I want us to build a six-axis robot arm for MIG welding, standing on its own pedestal with the torch fitted. It goes in our catalogue for small fabrication shops that weld racks, frames and brackets in batches and can't find welders. Plan on 1,500 a year. Build cost should stay under €6,000 without the torch and the control cabinet, which are separate goods.

It has to carry 10 kg at the tool flange and reach at least 1,400 mm from the swivel axis to the wrist centre, over welding tables 750 to 900 mm high. It should swing 150° each way. I want 150°/s or more on the three big axes and 225°/s on the wrist axes, with the full 10 kg, and it should come back to a point within ±0.1 mm. The wrist must get into fixtures, so keep it under 190 mm wide. The foot must stay inside 450 mm square on a concrete floor, and the whole thing under 225 kg so customers can hoist it. Supply is 220 V three-phase, with 5.2 kW of motors in total. The load mustn't drop when the power goes, and a runaway mustn't wreck the arm. Expect spatter and grinding dust. A mechanic with hand tools must be able to set the axes to zero again after a motor swap.

The tool face is ISO 9409-1-40-4-M6. The torch is an ordinary air-cooled 350 A robot type with a 26 mm shank, and welding current must not get into the arm. We mill, turn, weld, bend, laser-cut, paint and assemble ourselves. Around us are foundries of every kind, forges, extruders, moulders for plastics and rubber, gear cutters, heat treaters, platers, printing bureaus and board assemblers, plus the usual drive and bearing suppliers.

**Design reasoning**

**What 10 kg does at full stretch**

I start from the reach. An upper arm of 650 mm, and a forearm of 720 mm set 100 mm above the elbow axis, give √(720² + 100²) + 650 = 1,377 mm from the shoulder. With the shoulder 170 mm out from the swivel axis, the wrist centre reaches 1,547 mm.

The tables decide the height. With the wire straight down, the torch's 35° neck leaves the wrist about 0.4 m above the seam. If the base stood on the floor, its shoulder would be 450 mm up, and at a 900 mm table the wrist would work some 850 mm above it, which leaves about 1,250 mm of horizontal reach. A 380 mm pedestal lifts the shoulder to 830 mm and brings that back to about 1,460 mm.

For the torques I estimate the links with their drives at 18 kg (upper arm), 24 kg (elbow), 13 kg (forearm) and 4 kg (tilt body). Stretched out level, the shoulder carries (18×0.33 + 24×0.68 + 13×1.05 + 4×1.43 + 10×1.49) × 9.81 ≈ 555 N m. The elbow carries about 170 N m the same way. Getting to full speed in 0.5 s adds about 350 N m at the shoulder and 100 at the elbow, and asks about 525 N m of the swivel.

- J1: 1.5 kW, 90:1 in all, 400 N m rated and 1,000 peak.
- J2: 2 kW, 121:1, 780 rated and 1,960 peak.
- J3: 1 kW, 81:1, 225 rated and 620 peak.

The wrist is easier. With the hand bent square, 10 kg at the flange puts about 13 N m on J4 and J5, against 39 and 34 rated. J5 can hold the load's centre up to about 200 mm ahead of the flange. J6 has 11 N m, so the load may sit 110 mm off its axis.

A parallel link could keep the J3 drive down at the shoulder. That drive weighs 8.6 kg, so the link would save 8.6 × 9.81 × 0.65 = 55 N m out of 780, and would cost a rod, more bearings and some elbow travel. I put each drive at its joint.

Play decides the type of reducer. One arc-minute at J1 is 0.45 mm at the wrist, so ordinary planetary gearheads are out. J1 to J3 get two-stage cycloidal reducers, J4 to J6 strain-wave units. Each comes with a bearing that takes tilt, and that bearing is the joint.

**Wires through joints that turn**

A cable loop outside the swivel would have to wind through 330° among sparks. Instead the J1 reducer is hollow, and a steel sleeve with a 35 mm bore takes the wires up its middle. The motor then can't sit on the axis. It stands 94 mm to the side and drives a 58-tooth centre gear with a 36-tooth pinion.

From the turret's deck one conduit bows into the upper arm, runs up inside it and bows over to a gland on the elbow. J4 has the same problem as J1, so its strain-wave unit is hollow too. Its motor sits beside it and drives through a short 24:36 belt. An acetal sleeve keeps the wires off the fast shaft. The wrist's wires unplug under the elbow's rear cover.

The torch hose stays outside. It is tied to the forearm, glides through a 38 mm guide on the elbow and hangs slack behind.

**A wrist that fits a fixture**

With the J5 motor on the J5 axis, its 114 mm body would start 57 mm from the wrist's centre and make the wrist about 255 mm wide. I lay the motor across the forearm 127.5 mm further back and drive J5 by belt. The wrist is then 2 × (62 + 1.5 + 20) = 167 mm over its covers. A slim ball bearing on a stub in the second cheek steadies the tilt body, and the J6 wires pass through that stub.

**Iron near the floor, aluminium far out**

Every kilogram at the elbow costs the shoulder 6.4 N m, so elbow, forearm and tilt body are A356-T6, the first two with main walls of 7 and 6 mm. The upper arm's own weight costs only about 60 N m, so I make it of ductile iron, more than twice as stiff for the same 7 mm wall. About 600 N m at its middle, over some 70 cm³ of section modulus, makes 9 MPa, so stiffness governs. The turret is ductile iron because it takes the blows of the stops. Of the stops the base carries only J1's post, on 27 mm of metal, so I make it of plain cast iron; that this bears the post's 40 kN is still to be calculated.

These links are hollow, with rooms wider than their mouths. Pressure dies can't draw those, and at 1,500 a year sand cores cost less than such tooling. Most drawn walls get 1.5 to 2° of draft, and the bearing and reducer seats are machined afterwards.

The pedestal is a 273 × 8 tube welded between two plates. Filling it with concrete would damp it, but adds about 43 kg and breaks the mass limit. A working load of 2,000 N m at the floor pulls two anchors with 2,000 / (2 × 0.32) = 3.1 kN each, or one with 2,000 / 0.45 = 4.4 kN when the arm points over a corner. A runaway into the J2 stop (below) brings at least 59 kN × 0.115 m = 6.8 kN m, so 15 kN on that one; whether anchor, concrete and the J1 bearing, rated for 1,600 N m of tilt, hold it has to be worked out.

The covers are moulded in flame-retardant ABS, 3 mm thick, on rubber gaskets. Shouldered screws set the squeeze, so nobody can crush the gasket or crack the cover. To hold the cost, one wrist cover shape serves both sides, one catalogue pulley serves three places, and position is sensed only behind the motors.

**When power or control is lost**

Every motor has a spring brake. At the shoulder 12 N m × 121 = 1,450 N m holds against 555, at the elbow 4 × 81 = 324 against 170.

Polyurethane buffers stand 3 to 5° past the travel of J1, J2 and J3. I size the J2 buffer for 245 J. Taken over 9 mm, that peaks at 2 × 245 / 0.009 = 54 kN, so the block stands in a pocket and not on screws alone. Fully stretched with 10 kg, the arm brings a little more: 350 N m × 0.755 rad of run-up = 264 J, or 59 kN over the same 9 mm, against about 62 kN that the screws bear. A motor still pushing with its 1,960 N m, and the load's 555 with it, add 2 × 2,515 / 0.115 = 44 kN at the stop's 115 mm radius, and 103 kN is more than those screws can take. The motor's rotor adds nearly 80 J of its own at full speed. The J2 stop needs a larger buffer, and screws that bear twice the blow it then leaves, motor and load included; neither is sized yet. At J1 a steel post gives way at an estimated 40 kN, before its screws do, and is then replaced.

**Putting it together**

The pedestal is anchored first, then come base, J1 reducer, turret, shoulder drive and upper arm. Elbow and wrist are built on the bench. The J4 belt goes on before its motor, and a screw in the elbow's roof tensions it. The harness is laid once the wrist is on, before the covers close. A gauge pin (J1, J3, J4, J5) or gauge key (J2, J6) sets each zero. The torch sits in a split clamp on a bracket, behind a 16 mm laminate disc.

**Against the brief**

- Payload 10 kg: met for each axis alone, with the load's centre about 200 mm ahead of the flange at most, or 110 mm off the J6 axis.
- Reach: met, 1,547 mm. Tables of 750 to 900 mm: met.
- Swing: met, 165° each way.
- Speed: met axis by axis. The slowest big axis does 173°/s at 3,490 motor rpm, the slowest wrist axis 250°/s.
- Full speed with 10 kg in every combined move: missed. I estimate that 1 to 2% of such moves tilt the J4 bearing beyond its 258 N m, up to about 490, and a few pass J1's 1,600. The controller must slow them unless the reducer supplier allows the peaks. May those few run slower, or do you want larger J1 and J4 units, at more weight and cost?
- ±0.1 mm: to be tested. The J1 gear pair has 0.2 mm of play at its teeth, which is 0.2 / 58 / 56 × 1,547 ≈ 0.1 mm at the wrist when the load reverses. That alone can use up half the band. If it shows in the test, the gears must mesh more closely.
- Wrist width: met, 167 mm. Foot: met, 380 mm square. Mass: met at an estimated 202 kg, but the model has no lifting points yet; they must be added, or safe places for slings found.
- Supply: met, 220 V and 5.2 kW.
- Holding without power: met by the brakes, at J4 to J6 with 1.5 × 75 = 112, 1.5 × 80 = 120 and 0.35 × 50 = 17 N m against about 33, 33 and 11. Runaway: to be tested at J1, where the post is spent in a hard one; missed at J2, whose stop screws can't take the blow, at J3, whose forward stop lets the wrist strike the turret and base, and at J4 to J6, which have no buffers, so only the controller protects the wires and the hose there. J4 needs a trailing stop, and J5 and J6 stops that set to the torch's travel; the room for them has to be worked out.
- Spatter and dust: to be tested.
- Zero setting by hand: met, with gauge pins and keys.
- Tool face and torch shank: met, with four M6 on a 40 mm circle round a 25 mm recess, and a clamp for 26 mm. Insulation: to be tested.
- Cost: not costed. Quotes must show it under €6,000 before release. Shared covers and pulleys, catalogue motors and sand castings serve it.

Two compromises remain. With this torch on, the hose limits J5 to −90…+45° and J6 to ±120°. And only the controller keeps the wrist off the turret and base when the arm folds far forward. So J3's forward stop must come in until a runaway can't fold the wrist that far; it costs work close to the pedestal, and how much has to be worked out.

I haven't drawn these changes yet, so the model that follows lacks them. It can't be released before the stops at J2 to J6 are right.

design.py (build123d, millimetres) builds the pieces and their assembly, and ends with product, the parts list, where each made piece names the folder of its shop programs. Its other words: bodies: what moves as one, the first standing still; joins: how the copies of a body hold; joints: a tree, each at 0 in the pose drawn; couples: gears, screws, belts and cables; cables: drawn only; order: each copy with the way it comes from, and how far; show: about six seconds of the product at work; stands: false if it is held, hung or bolted down; mounted: what a wall, door or bench holds; yearly: how many are made in a year; spec: the ratings, loads, sizes and flows of such a product; drives: what moves each axis; tools: tool points with their payload; unit: two parts of one bought reducer or screw; harnesses: wires and cables with their ends, holds and runs, cut to length. Part 1 of 4:

FILE: design.py
"""Six-axis welding arm for 10 kg, on its pedestal, with a MIG torch."""
import functools
import math
from bisect import bisect
from itertools import accumulate
from types import SimpleNamespace as Sizes

from build123d import *


# ---------------------------------------------------------------- axes and pose
FOOT_Z, DECK_Z, J2_Z = 380, 628, 830
J2_OUT, UPPER_ARM, J4_OFFSET, FOREARM, WRIST_TO_FLANGE = 170, 650, 100, 720, 115
Q1, Q2, Q3, Q5, Q6 = 74, -22.5, -10, -61, -30
TRAVEL = {1: (-165, 165), 2: (-95, 70), 3: (-75, 85), 4: (-180, 180), 5: (-115, 115), 6: (-360, 360)}  # of the arm without a tool
OVERRUN = 3  # from each end of J2 and J3 to its buffer

# From the shoulder on, a link's x runs along it and its z along the hinge, toward the upper arm's side.
ON_FLOOR = Rot(0, 0, -Q1)
ON_BASE = ON_FLOOR * Pos(0, 0, FOOT_Z)
ON_TURRET = Pos(0, 0, DECK_Z)
ON_ARM = Pos(J2_OUT, 0, J2_Z) * Rot(90, 0, 0) * Rot(0, 0, 90 + Q2)
ON_ELBOW = ON_ARM * Pos(UPPER_ARM, 0, 0) * Rot(0, 0, Q3 - 90)
ON_FOREARM = ON_ELBOW * Pos(FOREARM, J4_OFFSET, 0)
ON_TILT = ON_FOREARM * Rot(0, 0, Q5)
ON_TOOL = ON_TILT * Plane.YZ.offset(WRIST_TO_FLANGE).location * Rot(0, 0, Q6)

X, Y, Z = Vector(1, 0, 0), Vector(0, 1, 0), Vector(0, 0, 1)
CUT = Mode.SUBTRACT
FLIP = Rot(180, 0, 0)


def polar(radius, degrees):
    return radius * math.cos(math.radians(degrees)), radius * math.sin(math.radians(degrees))


def ring(pcd, count, first=0):
    return [polar(pcd / 2, first + 360 * k / count) for k in range(count)]


def threes(pcd, step):
    """Three groups of three screws, between a cycloidal reducer's crankshafts."""
    return [polar(pcd / 2, group + k * step) for group in (60, 180, 300) for k in (-1, 0, 1)]


def grid(w, h, x=0, y=0):
    return [(x + a * w / 2, y + b * h / 2) for a, b in ((1, 1), (-1, 1), (-1, -1), (1, -1))]


def about(centre, points):
    return [(centre[0] + x, centre[1] + y) for x, y in points]


def oblong(w, h, r, x=0, y=0):
    """An outline is a list of circles (x, y, r), anticlockwise, with a band drawn round them."""
    return [(*p, r) for p in grid(w - 2 * r, h - 2 * r, x, y)]


def grown(outline, by):
    return [(x, y, r + by) for x, y, r in outline]


def moved(place, outline):
    return [(*tuple((place * Pos(x, y)).position)[:2], r) for x, y, r in outline]


def facing(way, origin=(0, 0, 0), x=None):
    return Plane(origin, x_dir=x or (Y if abs(way.X) > 0.9 else X), z_dir=way)


# Machined features. Each lies on a plane that looks out of the metal.
def Seat(at, *steps, lead=0.5):
    """A stepped bore: (diameter, depth) from the mouth inward, each with a lead-in chamfer."""
    return Sizes(kind="seat", at=at, steps=steps, lead=lead)


def Tapped(at, points, d, depth, through=False, pitch=None):
    return Sizes(kind="tap", at=at, points=points, d=d, depth=depth, through=through, pitch=pitch or PITCH[d])


def Drilled(at, points, d, depth):
    return Sizes(kind="drill", at=at, points=points, d=d, depth=depth)


def Reamed(at, points, d, depth, through=True):
    return Sizes(kind="ream", at=at, points=points, d=d, depth=depth, through=through)


def Spotted(at, points, d, height):
    """Spot faces or counterbores, with their floor on the plane."""
    return Sizes(kind="spot", at=at, points=points, d=d, height=height)


def Pocket(at, outline, height):
    """A pocket with its floor on the plane."""
    return Sizes(kind="pocket", at=at, outline=outline, height=height)


def Notch(at, radius, angle, wide, height):
    """A slot in a rim, from this radius outward."""
    return Pocket(at, [(*polar(radius + r, angle), wide / 2) for r in (wide / 2, 3 * wide)], height)


def Groove(at, bore):
    """A groove in a face for the O-ring of this bore."""
    return Sizes(kind="groove", at=at, bore=bore, d=bore + CORD.d)


# ---------------------------------------------------------------- standard sizes
PITCH = {3: 0.5, 4: 0.7, 5: 0.8, 6: 1, 8: 1.25, 10: 1.5, 12: 1.75, 14: 2, 16: 2}
CLEAR = {3: 3.4, 4: 4.5, 5: 5.5, 6: 6.6, 8: 9, 10: 11, 12: 13.5, 16: 18}
HEAD = {3: (5.5, 2.5), 4: (7, 3), 5: (8.5, 4), 6: (10, 5), 8: (13, 6), 10: (16, 8), 12: (18, 10), 16: (24, 14)}  # ISO 4762: head, key
PLAY, WIDE_PLAY, PIN_TIGHT, LIP_TIGHT, LEAD, DRAFT, BLEND = 0.04, 0.14, 0.02, 0.6, 0.5, 2, 5
EDGE_BREAK = 0.4  # the chamfer mill takes this off the cut edges of plates and castings that a hand meets
COVER_SCREW = Sizes(m=4, thread=8, shoulder=5, long=6, head=9, high=4, key=2.5, hole=5.4, tapped=10)
LOCK_NUT = Sizes(m=5, across=8, hexagon=4.7, collar=7.5, high=6.2)  # ISO 7040
PLUG = Sizes(d=10, pitch=1, length=8, head=14, high=3, key=5, spot=16)  # DIN 908
SIGHT_PLUG = Sizes(d=14, pitch=1.5, length=8, head=19, high=3, key=6, spot=20)
DOWEL, TORCH_PIN = Sizes(d=6, long=16), Sizes(d=4, long=16)  # ISO 2338
BONDED_SEAL = {5: (5.7, 9, 1), 6: (6.7, 10, 1), 8: (8.7, 13, 1), 10: (10.7, 16, 1.5)}  # under the heads of screws whose holes open into a grease room
CORD = Sizes(d=2, deep=1.6, wide=2.8)  # O-rings and their grooves
HTD = Sizes(pitch=5, line=0.57, back=1.17, groove=3.4, deep=2.2, width=9)  # HTD 5M
# At the zero of each axis two reamed holes line up for a gauge pin (J1, J3, J4, J5), or two slots for a gauge key (J2, J6)
ZERO = {1: Sizes(d=6, r=112, angle=180, boss=10), 2: Sizes(d=6, r=112, angle=97), 3: Sizes(d=6, r=86, angle=146, boss=8),
        4: Sizes(d=4, z=43), 5: Sizes(d=4, r=51, angle=180), 6: Sizes(d=4, r=26, rim=37, angle=157.5)}
ZERO_PLUG = Sizes(tight=0.8, long=6, head=6, high=5)  # shuts the J5 hole, which leads into the wrist's belt bay
ZERO_AT = {j: polar(ZERO[j].r, ZERO[j].angle) for j in (1, 3, 5)}

# ---------------------------------------------------------------- bought drives
FRAME_130 = dict(side=130, corner=166, flange=12, pilot=110, boss=5, pcd=145, m=8, shaft=22, key=6, key_long=32, brake=40, brake_d=108, encoder=35, cap=84, socket=(26, 20), stand=6, apart=18)
FRAME_60 = dict(side=60, corner=80, flange=7, pilot=50, boss=3, pcd=70, m=5, shaft=14, key=5, reach=30, key_long=16, tap=0, brake_d=58, cap=52, socket=None, stand=2, apart=8)
SERVO = {
    1: Sizes(**FRAME_130, stator=105, reach=55, tap=6, watts=1500, torque=6.0, hold=12, grams=8600),
    2: Sizes(**FRAME_130, stator=118, reach=55, tap=6, watts=2000, torque=7.7, hold=12, grams=10000),
    3: Sizes(side=80, corner=104, flange=8, pilot=70, boss=3, pcd=90, m=6, shaft=19, key=6, reach=35, tap=5, stator=108, brake=36, encoder=28, cap=72, socket=None, stand=2,
             apart=8, key_long=20, brake_d=76, watts=1000, torque=3.2, hold=4, grams=3900),
    4: Sizes(**FRAME_60, stator=82, brake=32, encoder=24, watts=400, torque=1.27, hold=1.5, grams=1750),
    5: Sizes(**FRAME_60, stator=60, brake=30, encoder=24, watts=200, torque=0.64, hold=1.5, grams=1300),
    6: Sizes(side=40, corner=53, flange=5, pilot=30, boss=2.5, pcd=46, m=4, shaft=8, key=3, reach=20, tap=3, stator=43, brake=25, encoder=28, cap=35, socket=None, stand=1,
             apart=6, key_long=10, brake_d=36, watts=100, torque=0.32, hold=0.35, grams=650),  # servos of this frame are sold with a 3 mm key
}
CYCLO = {
    1: Sizes(flange=184, thick=12, pcd=168, count=12, m=8, body=152, back=14, out=74, face=128, bolts=threes(104, 19), bolt=8, thread=18,
             cranks=92, hub=64, pinion=64, bore=45, ratio=57, rated=400, tilt=1600, grams=9500),
    2: Sizes(flange=222, thick=14, pcd=206, count=16, m=8, body=190, back=24, out=50, face=160, bolts=threes(128, 19), bolt=10, thread=16,
             cranks=86, hub=40, pinion=26, bore=0, ratio=121, rated=784, tilt=2150, grams=13100),
    3: Sizes(flange=145, thick=12, pcd=133, count=16, m=6, body=120, back=24, out=38, face=100, bolts=threes(80, 22), bolt=8, thread=15,
             cranks=54, hub=30, pinion=16, bore=0, ratio=81, rated=250, tilt=780, grams=4700),
}
WAVE = {
    4: Sizes(size=25, flange=115, thick=9, pcd=102, count=12, m=4, body=90, back=27.5, out=21, face=76, bolts=ring(57, 12), bolt=4, hub=35, hole=29, ratio=50, rated=39, tilt=258, grams=2050),
    5: Sizes(size=20, flange=95, thick=8, pcd=84, count=12, m=3, body=74, back=3, out=23, face=62, bolts=ring(40, 8), bolt=4, hub=26, hole=0, ratio=80, rated=34, tilt=91, grams=980),
    6: Sizes(size=17, flange=79, thick=6, pcd=71, count=8, m=3, body=58, back=18, out=20, face=47, bolts=ring(35, 8, 22.5), bolt=3, hub=18, hole=10, ratio=50, rated=16, tilt=64, grams=720),
}
WAVE_THREAD = 8
J4_INPUT = Sizes(d=42, bore=WAVE[4].hole, end=33.5, thread=5, bolts=ring(35.5, 6))
J5_INPUT_END, ECCENTRIC = 24, 1.2
INPUT_GRIP = {2: 33, 3: 33, 6: 2}  # from the end of a motor's shaft to the head of the screw that holds the reducer's input on it
INPUT_SEAL, SLEEVE_SEAL = {2: (40, 62, 7), 3: (30, 47, 7)}, (40, 62, 7)  # DIN 3760
WRIST_BEARING, GEAR_BEARING = Sizes(bore=65, d=80, wide=7), Sizes(bore=45, d=68, wide=12)  # 61713 and 61909

# ---------------------------------------------------------------- pedestal and base
FLOOR_PLATE = Sizes(side=380, thick=12, corner=5, anchors=grid(320, 320))
TOP_PLATE = Sizes(side=345, stock=20, thick=19, corner=30, vent=60, island=100)  # faced round the island after welding
COLUMN = Sizes(d=273, wall=8, long=FOOT_Z - TOP_PLATE.thick - FLOOR_PLATE.thick)
FOOT_WASHER, PINION_WASHER, EARTH_WASHER, INSULATOR_WASHER = (17, 30, 3), (6.6, 30, 3), (5.3, 10, 1.2), (6.4, 12, 1.6)
BASE = Sizes(
    foot=oblong(340, 340, 32), thick=22, bolts=grid(280, 280), pins=[(100, 150), (-100, -150)], pin_d=10, pin_long=30, high=176,
    bell=[(152, 20), (124, 36), (111, 70), (103, 115), (95, 155), (93, 176)],
    room=[(116, -1), (112, 16), (100, 45), (95, 75), (88, 120), (70, 142)], sump=24, cored=44,
    rear=300, box_wide=194, box_high=150, wall=10, window=oblong(152, 104, 8), window_z=74,
    saddle=oblong(76, 168, 11), saddle_high=20, clip=(-160, 6, 40), clip_boss=9, driver_way=12)
# In a runaway the post's blade yields at about 40 kN and takes what the buffer leaves of 400 J; it is then replaced.
# Post and buffer stand in pockets, and their screws bear twice that force.
J1_POST = Sizes(size=(50, 90, 77), foot=20, blade=22, root=5, sunk=5, screws=grid(28, 64))
J1_STOP = Sizes(size=(44, 32, 54), sunk=8, x=165, y=10, screws=[(-11, 0), (11, 0)], m=10, grip=37, tongue=None)
BUFFER_CORNER = 4
SADDLE = facing(Z, (-J1_STOP.x, 0, BASE.box_high + BASE.saddle_high))
POST_SEAT = facing(Z, SADDLE.origin - (0, J1_STOP.y, J1_POST.sunk))
BASE_ZERO_BOSS = [(*polar(r, ZERO[1].angle), ZERO[1].boss) for r in (88, ZERO[1].r)]
BASE_TOP, BASE_UNDER = facing(Z, (0, 0, BASE.high), Vector(polar(1, 180 / CYCLO[1].count))), facing(-Z)
J1_DRAIN = facing(-Y, (0, -92, BASE.high - BASE.sump + 6))
BASE_REAR = facing(-X, (-BASE.rear, 0, BASE.window_z), -Y)
BOTTOM_COVER = Sizes(d=264, thick=5, sunk=11, screws=ring(250, 4, 45))
GASKET = Sizes(thick=2, squeezed=1.5)  # 40 Shore A
PANEL = Sizes(outline=oblong(186, 144, 10), thick=6, screws=grid(168, 126) + [(0, 63), (0, -63)], earth=(12, 32), gasket=grown(BASE.window, 5))
EARTH_BOSS = Sizes(at=(22, 45), r=8, root=68, sunk=12, long=20)
POWER_SOCKET = Sizes(at=(52, 0), body=(34, 82), flange=(43, 113), screws=grid(32, 103), pitch=5, rows=9)  # heavy-duty bulkhead housing, size 16 B
SIGNAL_SOCKET = Sizes(at=(12, -22), d=20, flange=26, screws=grid(20, 20))  # M23 flange socket
BOARD = Sizes(wide=66, high=96, thick=1.6, at=(-39, 0), holes=grid(58, 88), hole=3.2, stand=10, cells=[(0, 31.5), (0, 13.5)], pegs=[(-23.2, 6), (23.2, -6)], peg=2.6,
              encoders={k + 1: (20 * (k % 3 - 1), -9 - 14 * (k // 3)) for k in range(6)}, cabinet=(0, -40),
              encoder_nets={j: ["+5V", "GND", f"SD{j}_P", f"SD{j}_N", "VBAT", "GND", "SCREEN"] for j in SERVO},
              cabinet_nets=["+5V", "GND", *[f"SD{j}_{line}" for j in (1, 4, 2, 5, 3, 6) for line in "PN"], "SCREEN"])
SOCKET_FLANGE, SOCKET_REAR, LUG = 4, 15, 0.8
PANEL_WINDOWS = [grown(oblong(*POWER_SOCKET.body, 2, *POWER_SOCKET.at), 0.5), [(*SIGNAL_SOCKET.at, SIGNAL_SOCKET.d / 2 + 0.25)]]
PANEL_THREADS = {3: about(SIGNAL_SOCKET.at, SIGNAL_SOCKET.screws) + about(BOARD.at, BOARD.holes), 4: about(POWER_SOCKET.at, POWER_SOCKET.screws), 5: [PANEL.earth]}
BASE_CUTS = Sizes(
    seat=Seat(BASE_TOP, (CYCLO[1].body, BASE.sump), (SLEEVE_SEAL[1], BASE.sump + SLEEVE_SEAL[2] + 1), (BASE.cored + 6, BASE.high - BASE.room[-1][1] + 1), lead=1),
    drain_spot=Spotted(J1_DRAIN, [(0, 0)], PLUG.spot, 6), drain=Tapped(J1_DRAIN, [(0, 0)], PLUG.d, 17, True, PLUG.pitch),
    case=Tapped(BASE_TOP, ring(CYCLO[1].pcd, CYCLO[1].count), 8, 16),
    spots=Spotted(facing(Z, (0, 0, BASE.thick - 2)), BASE.bolts, 34, 4),
    bolts=Drilled(BASE_UNDER, BASE.bolts, CLEAR[16], BASE.thick),
    pins=Reamed(BASE_UNDER, [(x, -y) for x, y in BASE.pins], BASE.pin_d + 0.05, BASE.thick),
    recess=Seat(BASE_UNDER, (BOTTOM_COVER.d + 2, BOTTOM_COVER.sunk)),
    cover=Tapped(BASE_UNDER.offset(-BOTTOM_COVER.sunk), BOTTOM_COVER.screws, 5, 11),
    post_seat=Pocket(POST_SEAT, oblong(J1_POST.size[0] + 14, J1_POST.size[1] + WIDE_PLAY, 6.5), J1_POST.sunk), post=Tapped(POST_SEAT, J1_POST.screws, 10, 28, True),
    driver_way=Drilled(facing(Z, (0, 0, POST_SEAT.origin.Z)), [BASE.clip[:2]], BASE.driver_way, 28),  # to the harness clip's screw; the post covers it
    clip=Tapped(facing(Z, BASE.clip), [(0, 0)], 5, 10),
    zero=Reamed(Plane.XY.offset(BASE.high), [ZERO_AT[1]], ZERO[1].d, 16, False),
    gasket=Pocket(BASE_REAR.offset(-GASKET.squeezed), grown(PANEL.gasket, 0.5), GASKET.squeezed),
    earth_spot=Spotted(BASE_REAR.offset(-EARTH_BOSS.sunk), [EARTH_BOSS.at], 13, 2), earth=Tapped(BASE_REAR.offset(-EARTH_BOSS.sunk), [EARTH_BOSS.at], 5, 9),
    panel=Tapped(BASE_REAR, PANEL.screws, 5, 12))
J1_POST_CUTS = Sizes(screws=Drilled(facing(-Z), J1_POST.screws, CLEAR[10], J1_POST.foot))

# ---------------------------------------------------------------- cable clips
CLIP = Sizes(band=1.5, wide=12, tab=2)
ANGLE = Sizes(thick=3, wide=24, foot=24, high=27, hole=19, screws=[(-6, -17), (6, -17)])
CONDUIT, MOTOR_CONDUIT = 27, 17
TEE = Sizes(bore=42.5, wall=2.5, foot=3, branch=40.5, reach=33.5, roof=56, top=70)  # on the J1 sleeve; heights from the deck


def foot_holes(place, piece=ANGLE):
    return [tuple((place * Pos(*p)).position)[:2] for p in piece.screws]


ANGLE_ON_DECK = Rot(0, 0, -57) * Pos(40, -15.5, 0)
ANGLE_AT_J2 = Pos(26, 14, 0)
ANGLE_AT_J3 = Pos(-12, -3.5, 0)

# ---------------------------------------------------------------- turret
GEARS = Sizes(module=2, wheel=58, pinion=36, wide=15, z=37, backlash=0.1, angle=128, sunk=3, drop=7, web=5, boss=76, bolts=ring(55, 6), hub=36, hub_top=52)
GEAR_CENTRES = GEARS.module * (GEARS.wheel + GEARS.pinion) / 2
TURRET = Sizes(
    rim=[(0, 0, 104), (166, 14, 32)], rim_high=16, drum=[(0, 0, 91), (150, 14, 24)], deck=67, lug=[(*polar(40, -62), 60), (*polar(116, -62), 7)],
    cheek=[(J2_OUT, J2_Z - DECK_Z, 122), (52, 30, 14), (176, 18, 16)], near=-12, far=40, edge=5,
    neck=124, neck_top=95, column=24, gear_room=126, gear_roof=56, pinion_room=84, pinion_floor=23.5,
    long_bolts=[polar(76, a) for a in (54, 203, 236, 269, 302, 335)], short_bolts=[polar(76, a) for a in (110, 146)])
J1_PLATE = Sizes(d=172, thick=12, sunk=2, bore=70)
SLEEVE = {1: Sizes(d=GEAR_BEARING.bore, journal=27, shank=41, tip=SLEEVE_SEAL[0], track=22, bore=35, collar=62, thick=3, spigot=15, length=174, screws=ring(55.5, 4, 78)),
          4: Sizes(d=26, tip=24.4, wall=2, fillet=1, collar=46, thick=2.5, length=82, screws=ring(37, 2))}
J2_STOP = Sizes(size=(52, 36, 46), sunk=6, r=115, angle=-70, step=2, low=31, screws=[(-12, -8), (12, -8)], m=12)
J2_BUFFER = Sizes(size=(66, 36, 40), out=2, screws=about((0, 2), J2_STOP.screws), m=J2_STOP.m, grip=26, tongue=(8, 4))
J2_LUG = Sizes(root=43, tip=J2_STOP.screws[0][1])  # the ends of a lug's face, across the stop block
J2_STOP_PLACE = Rot(0, 0, J2_STOP.angle + 90) * Pos(0, -J2_STOP.r)
J1_INPUT_END = DECK_Z + GEARS.z - GEARS.drop - FOOT_Z - BASE.high
TURRET_UNDER, DECK = facing(-Z), facing(Z, (0, 0, TURRET.deck - 2))
J1_MOTOR_FACE = facing(Z, (*polar(GEAR_CENTRES, GEARS.angle), TURRET.neck_top), Vector(polar(1, GEARS.angle - 90)))
CHEEK_NEAR = facing(-Y, (J2_OUT, TURRET.near, J2_Z - DECK_Z))
CHEEK_FAR = facing(Y, (J2_OUT, TURRET.far, J2_Z - DECK_Z), -Z)
SLEEVE_RING = Groove(DECK, SLEEVE[1].d)
J1_FILL, J1_VENT = facing(-Y, (16, -85, 38)), polar(52, 220)
TURRET_CUTS = Sizes(
    gear_room=Seat(TURRET_UNDER, (J1_PLATE.d, J1_PLATE.thick), (TURRET.gear_room, TURRET.gear_roof), (SLEEVE[1].d, TURRET.deck + 1), lead=1),
    long_bolts=Drilled(TURRET_UNDER.offset(-J1_PLATE.thick), [(x, -y) for x, y in TURRET.long_bolts], CLEAR[10], TURRET.deck - J1_PLATE.thick),
    short_bolts=Drilled(TURRET_UNDER.offset(-J1_PLATE.thick), [(x, -y) for x, y in TURRET.short_bolts], CLEAR[10], TURRET.pinion_floor - J1_PLATE.thick),
    j1_stop_seat=Pocket(TURRET_UNDER.offset(-J1_STOP.sunk), grown(oblong(*J1_STOP.size[:2], BUFFER_CORNER, J1_STOP.x, -J1_STOP.y), WIDE_PLAY), J1_STOP.sunk),
    j1_stop=Tapped(TURRET_UNDER.offset(-J1_STOP.sunk), about((J1_STOP.x, -J1_STOP.y), J1_STOP.screws), J1_STOP.m, 21),
    j1_zero=Reamed(TURRET_UNDER, [ZERO_AT[1]], ZERO[1].d, TURRET.rim_high + 3),
    pinion_room=Seat(J1_MOTOR_FACE, (SERVO[1].pilot, 6), (TURRET.pinion_room, TURRET.neck_top - TURRET.pinion_floor)),
    j1_motor=Tapped(J1_MOTOR_FACE, ring(SERVO[1].pcd, 4, 45), 8, 16),
    motor_ring=Groove(J1_MOTOR_FACE, SERVO[1].pilot + 5), plate_ring=Groove(TURRET_UNDER.offset(-J1_PLATE.thick), TURRET.gear_room + 6),
    spots=Spotted(DECK, TURRET.long_bolts, 20, 3),
    collar=Spotted(DECK, [(0, 0)], SLEEVE[1].collar + 0.4, 3), sleeve=Tapped(DECK, SLEEVE[1].screws, 3, TURRET.deck - 2 - TURRET.gear_roof, True),
    sleeve_ring=Spotted(DECK.offset(-CORD.deep), [(0, 0)], SLEEVE_RING.d + CORD.wide, CORD.deep),
    angle_seat=Spotted(DECK, [tuple((ANGLE_ON_DECK * Pos(0, -13)).position)[:2]], 36, 3),
    angle=Tapped(TURRET_UNDER.offset(-TURRET.gear_roof), [(x, -y) for x, y in foot_holes(ANGLE_ON_DECK)], 5, TURRET.deck - TURRET.gear_roof, True),
    j2_seat=Seat(CHEEK_NEAR, (CYCLO[2].body, CYCLO[2].back + 4), (52, 36), lead=1),
    j2_case=Tapped(CHEEK_NEAR, ring(CYCLO[2].pcd, CYCLO[2].count), 8, 19),
    j2_stop_seat=Pocket(CHEEK_NEAR.offset(-J2_STOP.sunk), moved(J2_STOP_PLACE, oblong(J2_STOP.size[0] + WIDE_PLAY, 27, 3.2, 0, J2_STOP.screws[0][1])), J2_STOP.sunk),
    j2_stop=Tapped(CHEEK_NEAR.offset(-J2_STOP.sunk), foot_holes(J2_STOP_PLACE, J2_STOP), J2_STOP.m, 21),
    j2_zero=Notch(CHEEK_NEAR.offset(-12), ZERO[2].r, ZERO[2].angle + 90, ZERO[2].d, 12),
    j2_pilot=Seat(CHEEK_FAR, (SERVO[2].pilot, 6), (INPUT_SEAL[2][1], 17)),
    j2_motor=Tapped(CHEEK_FAR, ring(SERVO[2].pcd, 4, 45), 8, 16),
    j2_plugs=Tapped(CHEEK_FAR, ring(164, 2), PLUG.d, 24, True, PLUG.pitch),
    clip=Tapped(CHEEK_FAR, [(66, 92)], 5, 11),
    # Grease goes in from below until it shows at the vent in the deck, above the teeth
    vent_spot=Spotted(DECK, [J1_VENT], PLUG.spot, 3), vent=Tapped(DECK, [J1_VENT], PLUG.d, TURRET.deck - 2 - TURRET.gear_roof, True, PLUG.pitch),
    fill_spot=Spotted(J1_FILL, [(0, 0)], PLUG.spot, 8), fill=Tapped(J1_FILL, [(0, 0)], PLUG.d, 27, True, PLUG.pitch))
GEAR_CUTS = Sizes(bolts=Drilled(Plane.XY.offset(GEARS.web - GEARS.drop), GEARS.bolts, CLEAR[4], GEARS.web))
J1_PLATE_CUTS = Sizes(
    bolts=Drilled(Plane.XY.offset(J1_PLATE.thick), CYCLO[1].bolts, CLEAR[8], J1_PLATE.thick - J1_PLATE.sunk), ring=Groove(facing(-Z, (0, 0, J1_PLATE.sunk)), CYCLO[1].face - 6),
    turret=Tapped(Plane.XY.offset(J1_PLATE.thick), TURRET.long_bolts + TURRET.short_bolts, 10, J1_PLATE.thick, True))
J2_STOP_CUTS = Sizes(screws=Drilled(Plane.XY.offset(J2_STOP.size[2]), J2_STOP.screws, CLEAR[J2_STOP.m], J2_STOP.size[2]),
                     keyway=Pocket(Plane.XY.offset(J2_STOP.size[2] - J2_BUFFER.tongue[1] - LEAD), [(0, y, J2_BUFFER.tongue[0] / 2 + PLAY) for y in (-22, 22)], J2_BUFFER.tongue[1] + LEAD))

# ---------------------------------------------------------------- upper arm
def j2_lug_face(end, *places):
    """The corners of the lug that lies flat on the J2 buffer past this end of the travel."""
    side = -1 if end else 1
    return moved(Rot(0, 0, side * OVERRUN - TRAVEL[2][end] - 90) * J2_STOP_PLACE, [(side * (J2_BUFFER.size[0] / 2 + 3), y, 3) for y in places])


# A row is a section across the link: x, y from, y to, z from, z to.
ARM = Sizes(
    parting=108, wall=7, ends=dict(start=(90, "z"), end=(73, "z")),
    rows=[(-90, -90, 90, 68, 131), (10, -89, 90, 68, 133), (60, -71, 88, 69, 143), (115, -50, 87, 70, 150), (200, -32, 92, 71, 153), (300, -19, 95, 73, 154),
          (400, -10, 91, 76, 154), (490, -11, 84, 81, 152), (560, -25, 75, 86, 149), (610, -59, 73, 88, 146), (645, -73, 73, 89, 145), (723, -73, 73, 89, 143)],
    mouths=[(30, -46, 56, 80, 141), (58, -46, 56, 80, 141), (612, -30, 44, 100, 143)],  # where the hollow opens into the recesses
    flute=[(135, 20, 34, 150, 160), (190, 4, 60, 145, 167), (300, 12, 66, 145, 169), (420, 17, 65, 146, 168), (500, 30, 44, 151, 161)],
    hub={2: 172, 3: 134}, inner={2: 60, 3: 84}, ledge={2: 118, 3: 129}, recess={2: 152, 3: 118}, sunk=2,
    # A well in each recess takes the conduit, and one of the three groups of screws
    floor={2: 79, 3: 104}, well={2: [(0, 0, 52), *[(*polar(62, a), 13) for a in (11, 32, 53)]], 3: [(0, 0, 32), (-25, 0, 33)]}, low_group={2: 32, 3: 175}, low_sunk=5,
    # Two lugs meet the J2 buffer square on, out to the line of its screws
    lugs=[[*j2_lug_face(0, J2_LUG.root, J2_LUG.tip), (*polar(150, -13), 3)], [(*polar(80, 72), 3), (*polar(115, 90), 3), *j2_lug_face(1, J2_LUG.tip, J2_LUG.root)]], lug_side=63,
    pads=[(112, 18, 153), (538, 26, 153)], pad_holes=44, pad_r=11, outer=149, stop_face=81, stop_boss=99)
J3_STOP = Sizes(size=(28, 58, 22), sunk=5, r=112, angle=168, screws=[(0, -10), (0, 10)], m=8, grip=13, tongue=None)
J3_STOP_PLACE = Rot(0, 0, J3_STOP.angle) * Pos(J3_STOP.r, 0)
J3_STOP_OUTLINE = oblong(*J3_STOP.size[:2], BUFFER_CORNER)
HUBS = {2: 0, 3: UPPER_ARM}
HUB_FACE = {j: facing(-Z, (x, 0, ARM.inner[j]), Vector(polar(-1, ARM.low_group[j]))) for j, x in HUBS.items()}
HUB_FLOOR, HUB_LEDGE = ({j: facing(Z, (x, 0, level[j])) for j, x in HUBS.items()} for level in (ARM.floor, ARM.ledge))
LOW_BOLTS, HIGH_BOLTS = ({j: [p for p in CYCLO[j].bolts if p[0] * side > 0] for j in HUBS} for side in (-1, 1))
J3_STOP_FACE = facing(-Z, Vector(UPPER_ARM, 0, ARM.stop_face) + polar(J3_STOP.r, J3_STOP.angle), Vector(polar(1, J3_STOP.angle)))
ARM_CUTS = Sizes(
    **{f"pilot_{j}": Seat(HUB_FACE[j], (CYCLO[j].face, ARM.sunk)) for j in (2, 3)},
    **{f"ring_{j}": Groove(HUB_FACE[j].offset(-ARM.sunk), CYCLO[j].face - 6) for j in (2, 3)},
    **{f"recess_{j}": Pocket(HUB_LEDGE[j], [(0, 0, ARM.recess[j] / 2)], 150 - ARM.ledge[j]) for j in (2, 3)},
    **{f"well_{j}": Pocket(HUB_FLOOR[j], ARM.well[j], ARM.ledge[j] - ARM.floor[j]) for j in (2, 3)},
    **{f"heads_{j}": Spotted(facing(Z, HUB_FLOOR[j].offset(-ARM.low_sunk).origin, HUB_FACE[j].x_dir), LOW_BOLTS[j], HEAD[CYCLO[j].bolt][0] + 1, ARM.low_sunk) for j in (2, 3)},
    **{f"bolts_{j}": Drilled(HUB_FACE[j].offset(-ARM.sunk), CYCLO[j].bolts, CLEAR[CYCLO[j].bolt], ARM.ledge[j] - ARM.inner[j] - ARM.sunk) for j in (2, 3)},
    angle_2=Tapped(HUB_FLOOR[2], foot_holes(ANGLE_AT_J2), 5, 11), angle_3=Tapped(HUB_FLOOR[3], foot_holes(ANGLE_AT_J3), 5, 11),
    **{f"pad_{k}": Tapped(facing(Z, pad), ring(ARM.pad_holes, 2, 90), 6, 14, True) for k, pad in enumerate(ARM.pads)},
    j2_zero=Notch(facing(-Z, (0, 0, ARM.lug_side + 10)), ZERO[2].r, -ZERO[2].angle, ZERO[2].d, 10),
    j3_zero=Reamed(facing(Z, (UPPER_ARM, 0, ARM.outer)), [ZERO_AT[3]], ZERO[3].d, ARM.outer - ARM.inner[3]),
    stop_seat=Pocket(J3_STOP_FACE.offset(-J3_STOP.sunk), grown(J3_STOP_OUTLINE, WIDE_PLAY), J3_STOP.sunk),
    stop=Tapped(J3_STOP_FACE.offset(-J3_STOP.sunk), J3_STOP.screws, J3_STOP.m, ARM.stop_boss - ARM.stop_face - J3_STOP.sunk, True))

# ---------------------------------------------------------------- belts and pulleys
# Each pulley has one flange; the two of a belt face each other, so the endless belt slides on from the side.
PULLEY = Sizes(teeth=24, hub=26, hub_long=7, rim=1.5, flange=43, wide=19.5, track=13.5)
SET_SCREW = Sizes(d=4, long=6, at=facing(Y, (0, PULLEY.hub / 2, PULLEY.hub_long / 2)))
RING_PULLEY = Sizes(teeth=36, wide=14, sunk=2, flange=62, rim=2.5)
RING_PULLEY_CUTS = Sizes(bolts=Drilled(Plane.XY.offset(RING_PULLEY.wide), J4_INPUT.bolts, CLEAR[3], RING_PULLEY.wide - RING_PULLEY.sunk))
BELT = {4: Sizes(teeth=54, centres=59.2, driven=RING_PULLEY.teeth, level=22), 5: Sizes(teeth=75, centres=127.5, driven=PULLEY.teeth, level=19)}  # level: from the motor's flange
PLATE_TRAVEL, PLATE_BORE = 4, 50.4
# On a motor plate x points to the driven pulley.
MOTOR_PLATE = {4: Sizes(outline=[(22, 41, 9), (14, 41, 9), (-24, 24, 7), (-24, -24, 7), (14, -41, 9), (22, -41, 9)], slots=[(18, 41), (18, -41)], m=6, thick=8),
               5: Sizes(outline=[(43, 31, 8), (0, 0, 40.5), (43, -31, 8)], slots=[(41, 30), (41, -30)], m=5, thick=5)}
JACK = Sizes(m=4, long=25, edge=31, aside=17.5, seat=209.5)  # a screw in the elbow's roof draws the J4 plate up and tensions the belt
J4_PLATE_CUTS = Sizes(jack=Tapped(facing(-X, (-JACK.edge, JACK.aside, MOTOR_PLATE[4].thick / 2)), [(0, 0)], JACK.m, 8))

# ---------------------------------------------------------------- elbow
def j3_lug_face(end, *places):
    """The corners of the lug that lies flat on the J3 buffer past this end of the travel."""
    side = -1 if end else 1
    return moved(Rot(0, 0, side * OVERRUN - TRAVEL[3][end] + 90) * J3_STOP_PLACE, [(x, side * (J3_STOP.size[1] / 2 + 5), 5) for x in places])


ELBOW = Sizes(
    rows=[(-92, -66, 170, 70, 4.5), (-30, -84, 200, 72, 4.5), (5, -88, 213, 72, 4.5), (50, -70, 217, 72, 4.2), (100, -38, 213, 72, 3.6), (150, -2, 204, 71, 3),
          (180, 20, 190, 69, 2.5), (200, 32, 171, 67, 2.1), (208, 34, 166, 66, 2)],  # x, y from, y to, half width, fullness
    ends=dict(start=(32, "z")), wall=7, front=208, front_wall=27, drum=168, drum_face=80, j3_seat=48, far=76, rim=10,
    ribs=[(80, 225, 46), (150, 212, 28), (192, 184, 16)], rib_r=8, rib_holes=[ring(64, 2, 90), [(0, 0)]],  # x, top, half length
    lugs=[[*j3_lug_face(0, -42, 4), (*polar(116, 6), 5), (*polar(78, 20), 5)], [(*polar(80, 112), 8), (*polar(113, 135), 6), *j3_lug_face(1, 4, -42)]], lug_feet=(0, 66),
    gland=(56, 119), gland_pad=80, gland_face=74, plug=(172, 99, 68),
    zero_boss=[(*polar(r, ZERO[3].angle + 90), ZERO[3].boss) for r in (70, ZERO[3].r)], port_z=20, port_face=84, port_long=32,
    plate_face=155, post=14, clip=(98, 88, 6))
GUIDE = Sizes(bore=38, d=48, wide=20, eye=(0, 31, 25), foot=oblong(32, 40, 4, 0, 13), thick=6, screws=[(-9, 0), (9, 0)], place=Pos(146, -112) * Rot(0, 0, 195))
GUIDE_BOSS = moved(GUIDE.place, [(*p, 9) for p in GUIDE.screws])
COVER_WALL, SCALLOP = 3, 6
GATE = Sizes(wide=6, lap=1, notch=8, relief=1.6)  # under a cover's rim; the gasket is notched there, so the vestige stands free
REAR_COVER = Sizes(outline=oblong(186, 130, 44), high=36, draft=16, edge=20, screws=[(0, 59), (0, -59), *grid(152, 96)])
SIDE_COVER = Sizes(outline=[(0, 0, 73), (70, -78, 55)], high=112, draft=5, edge=28, screws=[polar(67, a) for a in (42, 132, 222)] + [(117, -65), (52, -123.5)])
WRIST_COVER = Sizes(outline=[(0, 0, 61), (-BELT[5].centres, 0, 54)], high=20, draft=18, edge=7, screws=[(55, 0), (-14, 54), (-14, -54), (-139, 46.5), (-139, -46.5)])
LAND = 12  # of the castings, under a cover's rim
COVER_SEAT = COVER_SCREW.long - GASKET.squeezed  # the screws' shoulders land on the casting, and so set the squeeze
J3_BOSS, J3_MOTOR_FACE = facing(Z, (0, 0, ELBOW.drum_face)), facing(-Z, x=Vector(polar(1, 48)))
J3_SEAT = facing(Z, (0, 0, ELBOW.j3_seat))
ELBOW_FRONT = facing(X, (ELBOW.front, J4_OFFSET, 0))
ELBOW_SIDE = facing(-Z, (0, 0, -ELBOW.far))
ELBOW_SLOPE = 53
ELBOW_REAR = facing(Vector(polar(1, ELBOW_SLOPE + 90)), (-11, 137, 0), Vector(polar(1, ELBOW_SLOPE)))
GLAND_FACE = facing(Z, (*ELBOW.gland, ELBOW.gland_face))
J4_MOTOR_FACE = facing(X, (ELBOW.plate_face - MOTOR_PLATE[4].thick, J4_OFFSET + BELT[4].centres, 0), -Y)
J4_POSTS = [(BELT[4].centres - x, y) for x, y in MOTOR_PLATE[4].slots]
JACK_SEAT = facing(Y, (ELBOW.plate_face - MOTOR_PLATE[4].thick / 2, JACK.seat, -JACK.aside))
J3_PORTS = {name: facing(side, side * ELBOW.port_face + Z * ELBOW.port_z) for name, side in (("fill", -Y), ("vent", -X))}  # from outside to behind the reducer
GLAND = Sizes(flange=74, thick=5, nut=46, high=24, screws=ring(62, 4, 45))
ELBOW_CUTS = Sizes(
    j3_seat=Seat(J3_BOSS, (CYCLO[3].flange + 3, ELBOW.drum_face - ELBOW.j3_seat), (CYCLO[3].body, ELBOW.drum_face - ELBOW.j3_seat + CYCLO[3].back + 3), (40, 66), lead=1),
    j3_case=Tapped(J3_SEAT, ring(CYCLO[3].pcd, CYCLO[3].count), 6, 15),
    j3_flat=Pocket(J3_MOTOR_FACE, [(0, 0, 59)], 4),
    j3_pilot=Seat(J3_MOTOR_FACE, (SERVO[3].pilot, 4), (INPUT_SEAL[3][1], 15)),
    j3_motor=Tapped(J3_MOTOR_FACE, ring(SERVO[3].pcd, 4, 45), 6, 14),
    **{f"{name}_spot": Spotted(at, [(0, 0)], PLUG.spot, 8) for name, at in J3_PORTS.items()},
    **{name: Tapped(at, [(0, 0)], PLUG.d, ELBOW.port_long - 3, pitch=PLUG.pitch) for name, at in J3_PORTS.items()},
    side_cover=Tapped(ELBOW_SIDE, SIDE_COVER.screws, COVER_SCREW.m, COVER_SCREW.tapped), guide=Tapped(ELBOW_SIDE, foot_holes(GUIDE.place, GUIDE), 5, 13, True),
    clip_seat=Spotted(facing(-Z, ELBOW.clip), [(0, 0)], 20, 3), clip=Tapped(facing(-Z, ELBOW.clip), [(0, 0)], 5, 11),
    j4_seat=Seat(ELBOW_FRONT, (WAVE[4].body, ELBOW.front_wall + 1)),
    j4_case=Tapped(ELBOW_FRONT, ring(WAVE[4].pcd, WAVE[4].count), 4, 14),
    post_ways=Spotted(ELBOW_FRONT.offset(-40), J4_POSTS, 7, 40),
    posts=Tapped(ELBOW_FRONT.offset(-40), J4_POSTS, 6, ELBOW.front - 40 - ELBOW.plate_face + 2, True),
    post_seats=Spotted(facing(-X, (ELBOW.plate_face, J4_OFFSET, 0)), J4_POSTS, 16, 3),
    rear_cover=Tapped(ELBOW_REAR, REAR_COVER.screws, COVER_SCREW.m, COVER_SCREW.tapped),
    gland_way=Seat(GLAND_FACE, (CONDUIT + 4, 14), lead=1), gland=Tapped(GLAND_FACE, GLAND.screws, 4, 13, True),
    # Through this dry port the J4 belt is seen on its pulley, and a sonic meter reads its tension. The strain wave units are greased for life.
    sight_spot=Spotted(facing(Z, ELBOW.plug), [(0, 0)], SIGHT_PLUG.spot, 5), sight=Tapped(facing(Z, ELBOW.plug), [(0, 0)], SIGHT_PLUG.d, 9, True, SIGHT_PLUG.pitch),
    jack_spot=Spotted(JACK_SEAT, [(0, 0)], 9, 4), jack=Drilled(JACK_SEAT, [(0, 0)], CLEAR[JACK.m], 17),
    zero=Reamed(J3_BOSS, [ELBOW.zero_boss[1][:2]], ZERO[3].d, 14, False),
    **{f"rib_{k}": Tapped(facing(Y, (*ELBOW.ribs[k][:2], 0)), points, 6, 8) for k, points in enumerate(ELBOW.rib_holes)})
COLLAR = Sizes(d=132, long=48, bore=122, web=4, web_bore=92, gap=0.5)
COLLAR_CUTS = Sizes(bolts=Drilled(Plane.XY.offset(WAVE[4].thick + COLLAR.web), ELBOW_CUTS.j4_case.points, CLEAR[4], COLLAR.web),
                    zero=Reamed(facing(-Y, (0, -COLLAR.d / 2, ZERO[4].z)), [(0, 0)], ZERO[4].d, 6))
J4_FLANGE = Sizes(d=120, thick=29, neck=86, step=16, sunk=2, web=10, recess=68, spigot=80, spigot_high=3, bolts=ring(104, 6), pin=52)
J4_FLANGE_CUTS = Sizes(
    bolts=Drilled(Plane.XY.offset(J4_FLANGE.web), WAVE[4].bolts, CLEAR[4], J4_FLANGE.web),
    sleeve=Tapped(Plane.XY.offset(J4_FLANGE.web), SLEEVE[4].screws, 3, 7),
    forearm=Tapped(Plane.XY.offset(J4_FLANGE.thick), J4_FLANGE.bolts, 6, J4_FLANGE.thick - J4_FLANGE.step, True),
    pin=Reamed(Plane.XY.offset(J4_FLANGE.thick), [(0, J4_FLANGE.pin)], DOWEL.d - PIN_TIGHT, J4_FLANGE.thick - J4_FLANGE.step),
    zero=Reamed(facing(-Y, (0, -J4_FLANGE.d / 2, ZERO[4].z - WAVE[4].out)), [(0, 0)], ZERO[4].d, 8, False))
MOTOR_BEHIND = {2: TURRET.far - TURRET.near, 3: ELBOW.j3_seat}  # from a reducer's seat to its motor's flange

# ---------------------------------------------------------------- forearm and wrist
ROOT = ELBOW.front + WAVE[4].out + J4_FLANGE.thick - FOREARM
FORE = Sizes(
    rows=[(ROOT, 65, 65, 2), (ROOT + 16, 64, 64, 2), (-425, 54, 54, 2), (-400, 45, 45, 2.2), (-360, 41, 40, 2.5), (-310, 37, 36, 2.6), (-255, 33, 33, 2.6),
          (-225, 35, 36, 2.6), (-195, 42, 45, 3), (-165, 50, 53, 3.6), (-128, 54, 55, 4)],  # x, half height, half width, fullness
    wall=6, root_bore=76, wrist=grown(WRIST_COVER.outline, 3), half=62, edge=3, gap=37, throat=[(-64, 24), (-88, 70)], grip=14, scallop=oblong(64, 17, 3.5),
    crease=[(-415, 0, 44), (-250, 0, 29)], crease_r=5,
    floor=46, bay=grown(WRIST_COVER.outline, -11),
    room=[(-84, 0, 13), (-94, 36, 12), (-BELT[5].centres, 0, 50), (-94, -36, 12)],
    window=[(-86, 31, 13), (-BELT[5].centres, 0, 42), (-86, -31, 13)], clips=[(-62, 38), (-62, -38)])
FORE_ROOT = facing(-X, (ROOT, 0, 0))
WRIST_SIDE = {way: facing(Z * way, (0, 0, FORE.half * way)) for way in (1, -1)}
WRIST_FLOOR = {way: facing(Z * way, (0, 0, FORE.floor * way)) for way in (1, -1)}
CHEEK = FORE.floor - FORE.gap
STUB = Sizes(flange=92, thick=5, pilot=71, shoulder=68, end_float=0.5, bore=58, screws=ring(82, 4, 45))  # its bore lets two fingers reach the J6 plugs
STUB_CUTS = Sizes(screws=Drilled(Plane.XY.offset(STUB.thick), STUB.screws, CLEAR[4], STUB.thick))
FORE_CUTS = Sizes(
    spigot=Seat(FORE_ROOT, (J4_FLANGE.spigot, J4_FLANGE.spigot_high + 1)),
    **{f"scallop_{k}": Pocket(facing(Vector(0, *polar(1, 60 * k)), (ROOT + FORE.grip + 32, *polar(46, 60 * k))), FORE.scallop, 20) for k in range(6)},
    bolts=Drilled(FORE_ROOT, J4_FLANGE.bolts, CLEAR[6], FORE.grip), pin=Reamed(FORE_ROOT, [(0, -J4_FLANGE.pin)], DOWEL.d + 0.05, DOWEL.long / 2 + 1, False),
    zero=Reamed(WRIST_FLOOR[1], [ZERO_AT[5]], ZERO[5].d, CHEEK),
    **{f"bay_{name}": Pocket(WRIST_FLOOR[way], FORE.bay, FORE.half - FORE.floor) for name, way in (("belt", 1), ("cable", -1))},
    **{f"cover_{name}": Tapped(WRIST_SIDE[way], WRIST_COVER.screws, COVER_SCREW.m, COVER_SCREW.tapped) for name, way in (("belt", 1), ("cable", -1))},
    motor_window=Pocket(WRIST_FLOOR[1].offset(-CHEEK - 1), oblong(68, 64, 11, -BELT[5].centres), CHEEK + 1),
    cable_window=Pocket(WRIST_FLOOR[-1].offset(-CHEEK - 1), FORE.window, CHEEK + 1),
    j5_seat=Seat(WRIST_FLOOR[1], (WAVE[5].body, CHEEK + 1)), j5_case=Tapped(WRIST_FLOOR[1], ring(WAVE[5].pcd, WAVE[5].count), 3, CHEEK, True),
    plate=Tapped(WRIST_FLOOR[1], [(x - BELT[5].centres, y) for x, y in MOTOR_PLATE[5].slots], 5, CHEEK, True),
    stub_seat=Seat(WRIST_FLOOR[-1], (STUB.pilot, CHEEK + 1)), stub=Tapped(WRIST_FLOOR[-1], STUB.screws, 4, CHEEK, True),
    clips=Tapped(WRIST_FLOOR[-1], FORE.clips, 5, CHEEK, True))
TILT = Sizes(r=60, half=34, edge=4, neck=66, flange=80, cone=(70, 80), seat=86, room=52, room_half=23, way=55, flats=44, flats_end=76, floor=25, sunk=3, shoulder=76)
LEAD_POST = Sizes(m=4, across=7, long=80, stud=5, r=24, angle=112.5)  # the J6 leads are tied to it behind their plugs
TILT_FRONT = facing(X, (TILT.seat, 0, 0))
TILT_SIDE = {way: facing(Z * way, (0, 0, TILT.half * way)) for way in (1, -1)}
TILT_FLOOR = facing(-Z, (0, 0, TILT.floor))
TILT_CUTS = Sizes(
    pilot=Seat(TILT_SIDE[1], (WAVE[5].face, TILT.sunk)), bolts=Drilled(TILT_SIDE[1].offset(-TILT.sunk), WAVE[5].bolts, CLEAR[4], TILT.half - TILT.sunk - TILT.room_half),
    bearing=Seat(TILT_SIDE[-1], (WRIST_BEARING.d + 0.03, WRIST_BEARING.wide), (TILT.shoulder, TILT.half - TILT.room_half + 1)),
    floor=Spotted(TILT_FLOOR, [(0, 0)], 58, 3), post=Tapped(TILT_SIDE[1].offset(-TILT.sunk), [polar(LEAD_POST.r, LEAD_POST.angle)], LEAD_POST.m, TILT.half - TILT.sunk - TILT.room_half, True),
    j5_zero=Reamed(TILT_SIDE[1], [ZERO_AT[5]], ZERO[5].d, 6, False), j6_zero=Notch(TILT_FRONT.offset(-6), ZERO[6].rim, ZERO[6].angle, ZERO[6].d, 6),
    j6_seat=Seat(TILT_FRONT, (WAVE[6].body, WAVE[6].back + 1)), j6_case=Tapped(TILT_FRONT, ring(WAVE[6].pcd, WAVE[6].count), 3, 7))

# ---------------------------------------------------------------- flange and torch
FLANGE = Sizes(d=50, rear=58, thick=11, step=6, sunk=2, recess=25, deep=5, ring=16, bolts=ring(40, 4, 45), pin=(20, 0), grip=5)  # ISO 9409-1-40-4-M6
INSULATOR = Sizes(d=66, thick=16, spigot=4, grip=6, screws=grid(22, 50), pins=ring(56, 2, 90))
BRACKET = Sizes(head=8, half=16, strut=[(-27, 21), (-27, 27), (13, 60), (13, 170), (24, 170), (24, 54), (2, 21)], screws=[(0, -8), (0, 8)], pins=[(10, 10), (-10, -10)], grip=9)
TORCH = Sizes(x=51, tail=120, shank=26, body=(170, 238), d=37, nut=262, nut_d=29, neck=16, straight=296, bend=35, radius=60, run=8, nozzle=22, nozzle_long=52, way=5, plug=(9, 12, 34))
CLAMP = Sizes(wide=42, z=138, high=32, split=1, cap=19, corner=6, grip=12, screws=grid(34, 18))  # a saddle and a cap, so the torch is laid in from the side
BRACKET_TOP = facing(-Z, (0, 0, INSULATOR.thick))
BRACKET_LEG = facing(X, (BRACKET.strut[4][0], 0, CLAMP.z + CLAMP.high / 2))
FLANGE_REAR = facing(-Z, (0, 0, -FLANGE.thick))
FLANGE_CUTS = Sizes(
    recess=Seat(Plane.XY, (FLANGE.recess, FLANGE.deep)), pilot=Seat(FLANGE_REAR, (WAVE[6].face, FLANGE.sunk)), ring=Groove(FLANGE_REAR.offset(-FLANGE.sunk), FLANGE.ring),
    zero=Notch(facing(-Z, (0, 0, LEAD - FLANGE.step)), ZERO[6].r, -ZERO[6].angle, ZERO[6].d, FLANGE.thick - FLANGE.step + LEAD),
    bolts=Tapped(Plane.XY, FLANGE.bolts, 6, FLANGE.thick - FLANGE.sunk, True), pin=Reamed(Plane.XY, [FLANGE.pin], DOWEL.d - PIN_TIGHT, FLANGE.thick),
    heads=Spotted(Plane.XY.offset(FLANGE.sunk + FLANGE.grip - FLANGE.thick), WAVE[6].bolts, 6, 4), screws=Drilled(Plane.XY, WAVE[6].bolts, CLEAR[3], FLANGE.thick))
INSULATOR_CUTS = Sizes(
    heads=Spotted(Plane.XY.offset(INSULATOR.grip), FLANGE.bolts, 13, INSULATOR.thick - INSULATOR.grip),
    bolts=Drilled(Plane.XY.offset(INSULATOR.thick), FLANGE.bolts, CLEAR[6], INSULATOR.thick),
    pin=Reamed(Plane.XY.offset(INSULATOR.thick), [FLANGE.pin], DOWEL.d + 0.05, INSULATOR.thick),
    pins=Reamed(Plane.XY.offset(INSULATOR.thick), INSULATOR.pins, TORCH_PIN.d + 0.03, TORCH_PIN.long / 2 + 1, False),
    screws=Tapped(Plane.XY.offset(INSULATOR.thick), INSULATOR.screws, 5, INSULATOR.thick, True))

BRACKET_CUTS = Sizes(
    screws=Drilled(BRACKET_TOP, INSULATOR.screws, CLEAR[5], BRACKET.head + 1), pins=Reamed(BRACKET_TOP, INSULATOR.pins, TORCH_PIN.d - PIN_TIGHT, BRACKET.head + 1),
    spots=Spotted(Plane.XY.offset(INSULATOR.thick + BRACKET.head - 1), INSULATOR.screws, 12, 3),
    clamp=Drilled(BRACKET_LEG, BRACKET.screws, CLEAR[5], BRACKET.grip + 1), clamp_pins=Reamed(BRACKET_LEG, BRACKET.pins, TORCH_PIN.d - PIN_TIGHT, BRACKET.grip + 2),
    clamp_spots=Spotted(facing(-X, BRACKET_LEG.origin - X * BRACKET.grip), BRACKET.screws, 12, 3))
CLAMP_BACK = facing(-X, (BRACKET_LEG.origin.X - TORCH.x, 0, CLAMP.high / 2))
CLAMP_FACE, CAP_TOP = facing(X, (-CLAMP.split, 0, CLAMP.high / 2)), facing(X, (CLAMP.cap, 0, CLAMP.high / 2))
CLAMP_CUTS = Sizes(
    back=Tapped(CLAMP_BACK, BRACKET.screws, 5, 8.5), pins=Reamed(CLAMP_BACK, [(x, -y) for x, y in BRACKET.pins], TORCH_PIN.d + 0.03, TORCH_PIN.long / 2 + 1, False),
    cap=Tapped(CLAMP_FACE, CLAMP.screws, 4, 13))
CAP_CUTS = Sizes(
    heads=Spotted(CLAMP_FACE.offset(2 * CLAMP.split + CLAMP.grip), CLAMP.screws, 9, CLAMP.cap - CLAMP.split - CLAMP.grip), screws=Drilled(CAP_TOP, CLAMP.screws, CLEAR[4], CLAMP.cap - CLAMP.split))
HOSE = Sizes(d=30, tie_x=-250, at_tie=(20, -47), arm_r=35.6, plug=(30, 42, 70), plug_at=(-640, 490))


# ---------------------------------------------------------------- lofted bodies
def station(x, y0, y1, z0, z1, n, mid, slope, side):
    """The outline across X at x: y0 to y1 wide at height mid, z0 to z1 high. n: 2 an ellipse, 3 full, 6 nearly square; (above, below) if they differ. Both halves lean in from mid by slope, the draft."""
    y, half, edges = (y0 + y1) / 2, (y1 - y0) / 2, []
    for high, power in zip((z1 - mid, z0 - mid), n if isinstance(n, tuple) else (n, n)):
        if abs(high) < 1e-6:
            edges.append(Edge.make_line((x, y1, mid), (x, y0, mid)))
            continue
        lean = min(slope * abs(high), 0.6 * half)
        turns = [k * math.pi / 400 for k in range(401)]
        rise = [abs(math.sin(t)) ** (2 / power) if 0 < k < 400 else 0 for k, t in enumerate(turns)]
        fine = [Vector(x, y + (half - lean * r) * math.copysign(abs(math.cos(t)) ** (2 / power), math.cos(t)), mid + high * r) for t, r in zip(turns, rise)]
        run = [0, *accumulate((b - a).length for a, b in zip(fine, fine[1:]))]
        spots = [(bisect(run, s := run[-1] * k / 12) - 1, s) for k in range(1, 12)]
        points = [fine[0], *(fine[i] + (fine[i + 1] - fine[i]) * ((s - run[i]) / (run[i + 1] - run[i])) for i, s in spots), fine[-1]]
        ways = [Vector(0, -lean, way * high).normalized() * (run[-1] / 12) for way in (1, -1)]
        edges.append(Edge.make_spline(points, ways, parameters=list(range(13)), scale=False))
    return Wire([edges[side < 0], Edge.make_line((x, y0, mid), (x, y1, mid))] if side else edges)


def rounded(s, depth, how):
    """Rows that close the end s over depth: a "dome", a barrel about "y" or "z" (which narrows at its tip, for draft), or "flat" with an edge of that radius."""
    x, y0, y1, z0, z1, n, mid = s
    y, out = (y0 + y1) / 2, []
    for f in (0.12, 0.2, 0.3, 0.4, 0.5, 0.6, 0.7, 0.8, 0.87, 0.93, 0.97, 0.99, 1):
        fy, fz = {"dome": (f, f), "y": (1, f), "z": (f, 1 - (1 - f) ** 4 * 1.3), "flat": (1, 1)}[how]
        edge = abs(depth) * (1 - f) * (how == "flat")
        out.append((x + depth * (1 - math.sqrt(1 - f * f)), y + (y0 - y) * fy + edge, y + (y1 - y) * fy - edge, mid + (z0 - mid) * fz + edge, mid + (z1 - mid) * fz - edge, n, mid))
    return out


def even(rows):
    """Rows at even steps, on curves that pass through the given ones and never overshoot them: a loft through uneven sections bulges."""
    flat = [(*r[:5], *(r[5] if isinstance(r[5], tuple) else (r[5], r[5])), r[6]) for r in rows]
    steps = [math.hypot(b[0] - a[0], max(abs(v - u) for u, v in zip(a[1:5], b[1:5]))) for a, b in zip(flat, flat[1:])]
    rates = [[(v - u) / h for u, v in zip(a, b)] for a, b, h in zip(flat, flat[1:], steps)]
    slopes = [rates[0], *([2 * p * q / (p + q) if p * q > 0 else 0 for p, q in zip(a, b)] for a, b in zip(rates, rates[1:])), rates[-1]]
    out, count = [], min(max(round(sum(steps) / 15), 20), 40)
    for i in range(count):
        s, k = i * sum(steps) / (count - 1), 0
        while k < len(steps) - 1 and s > steps[k]:
            s, k = s - steps[k], k + 1
        t, h = s / steps[k], steps[k]
        r = [(1 + 2 * t) * (1 - t) ** 2 * a + t * (1 - t) ** 2 * h * p + t * t * (3 - 2 * t) * b + t * t * (t - 1) * h * q for a, b, p, q in zip(flat[k], flat[k + 1], slopes[k], slopes[k + 1])]
        out.append((*r[:5], (r[5], r[6]), r[7]))
    return out


def laid(rows, wall, start, end, past):
    rows = [(*r[:5], r[5] if len(r) > 5 else 2.5, r[6] if len(r) > 6 else (r[3] + r[4]) / 2) for r in rows]
    if wall:
        slope = lambda k, i: (rows[min(k + 1, len(rows) - 1)][i] - rows[max(k - 1, 0)][i]) / (rows[min(k + 1, len(rows) - 1)][0] - rows[max(k - 1, 0)][0])
        rows = [(r[0], *(r[i] + wall * math.hypot(1, slope(k, i)) * (1 if i % 2 else -1) for i in range(1, 5)), *r[5:]) for k, r in enumerate(rows)]
    for way, how in ((1, start), (-1, end)):
        first, rest = (rows[0], rows[1:]) if way > 0 else (rows[-1], rows[-2::-1])
        first = (first[0] + way * (wall if how else -past * bool(wall)), *first[1:])
        rows = ((rounded(first, way * max(how[0] - wall, 1), how[1]) if how else [first]) + rest)[::way]
    return even(rows)


def body(rows, wall=0.0, start=None, end=None, side=0, past=1.0, draft=1.5, at=Plane.XY):
    """A smooth solid along X through rows (x, y0, y1, z0, z1, n, mid); n and mid may be left off; mid = z0 (a flat bottom) is for solid bodies with square or dome ends only.
    start, end: (depth, "dome", "y", "z" or "flat") closes that end inside the first or last x, round or with an edge radius, and the next row lies further in than depth; None cuts it square and leaves it open.
    With wall: the room inside, which runs past an open end. side: 1 or -1 gives only what lies above or below mid; a room then reaches 1 past it, so that a half shell is the one less the other. at: where X, Y and Z lie."""
    rows = [(*r[:6], r[6] - side * bool(wall)) for r in laid(rows, wall, start, end, past)]
    near = [(rows[max(k - 1, 0)], rows[min(k + 1, len(rows) - 1)]) for k in range(len(rows))]
    steep = [min(math.hypot(1, max(abs(b[1] - a[1]), abs(b[2] - a[2])) / (b[0] - a[0])), 4) for a, b in near]
    return Solid.make_loft([at * station(*r, math.tan(math.radians(draft)) * s, side) for r, s in zip(rows, steep)])
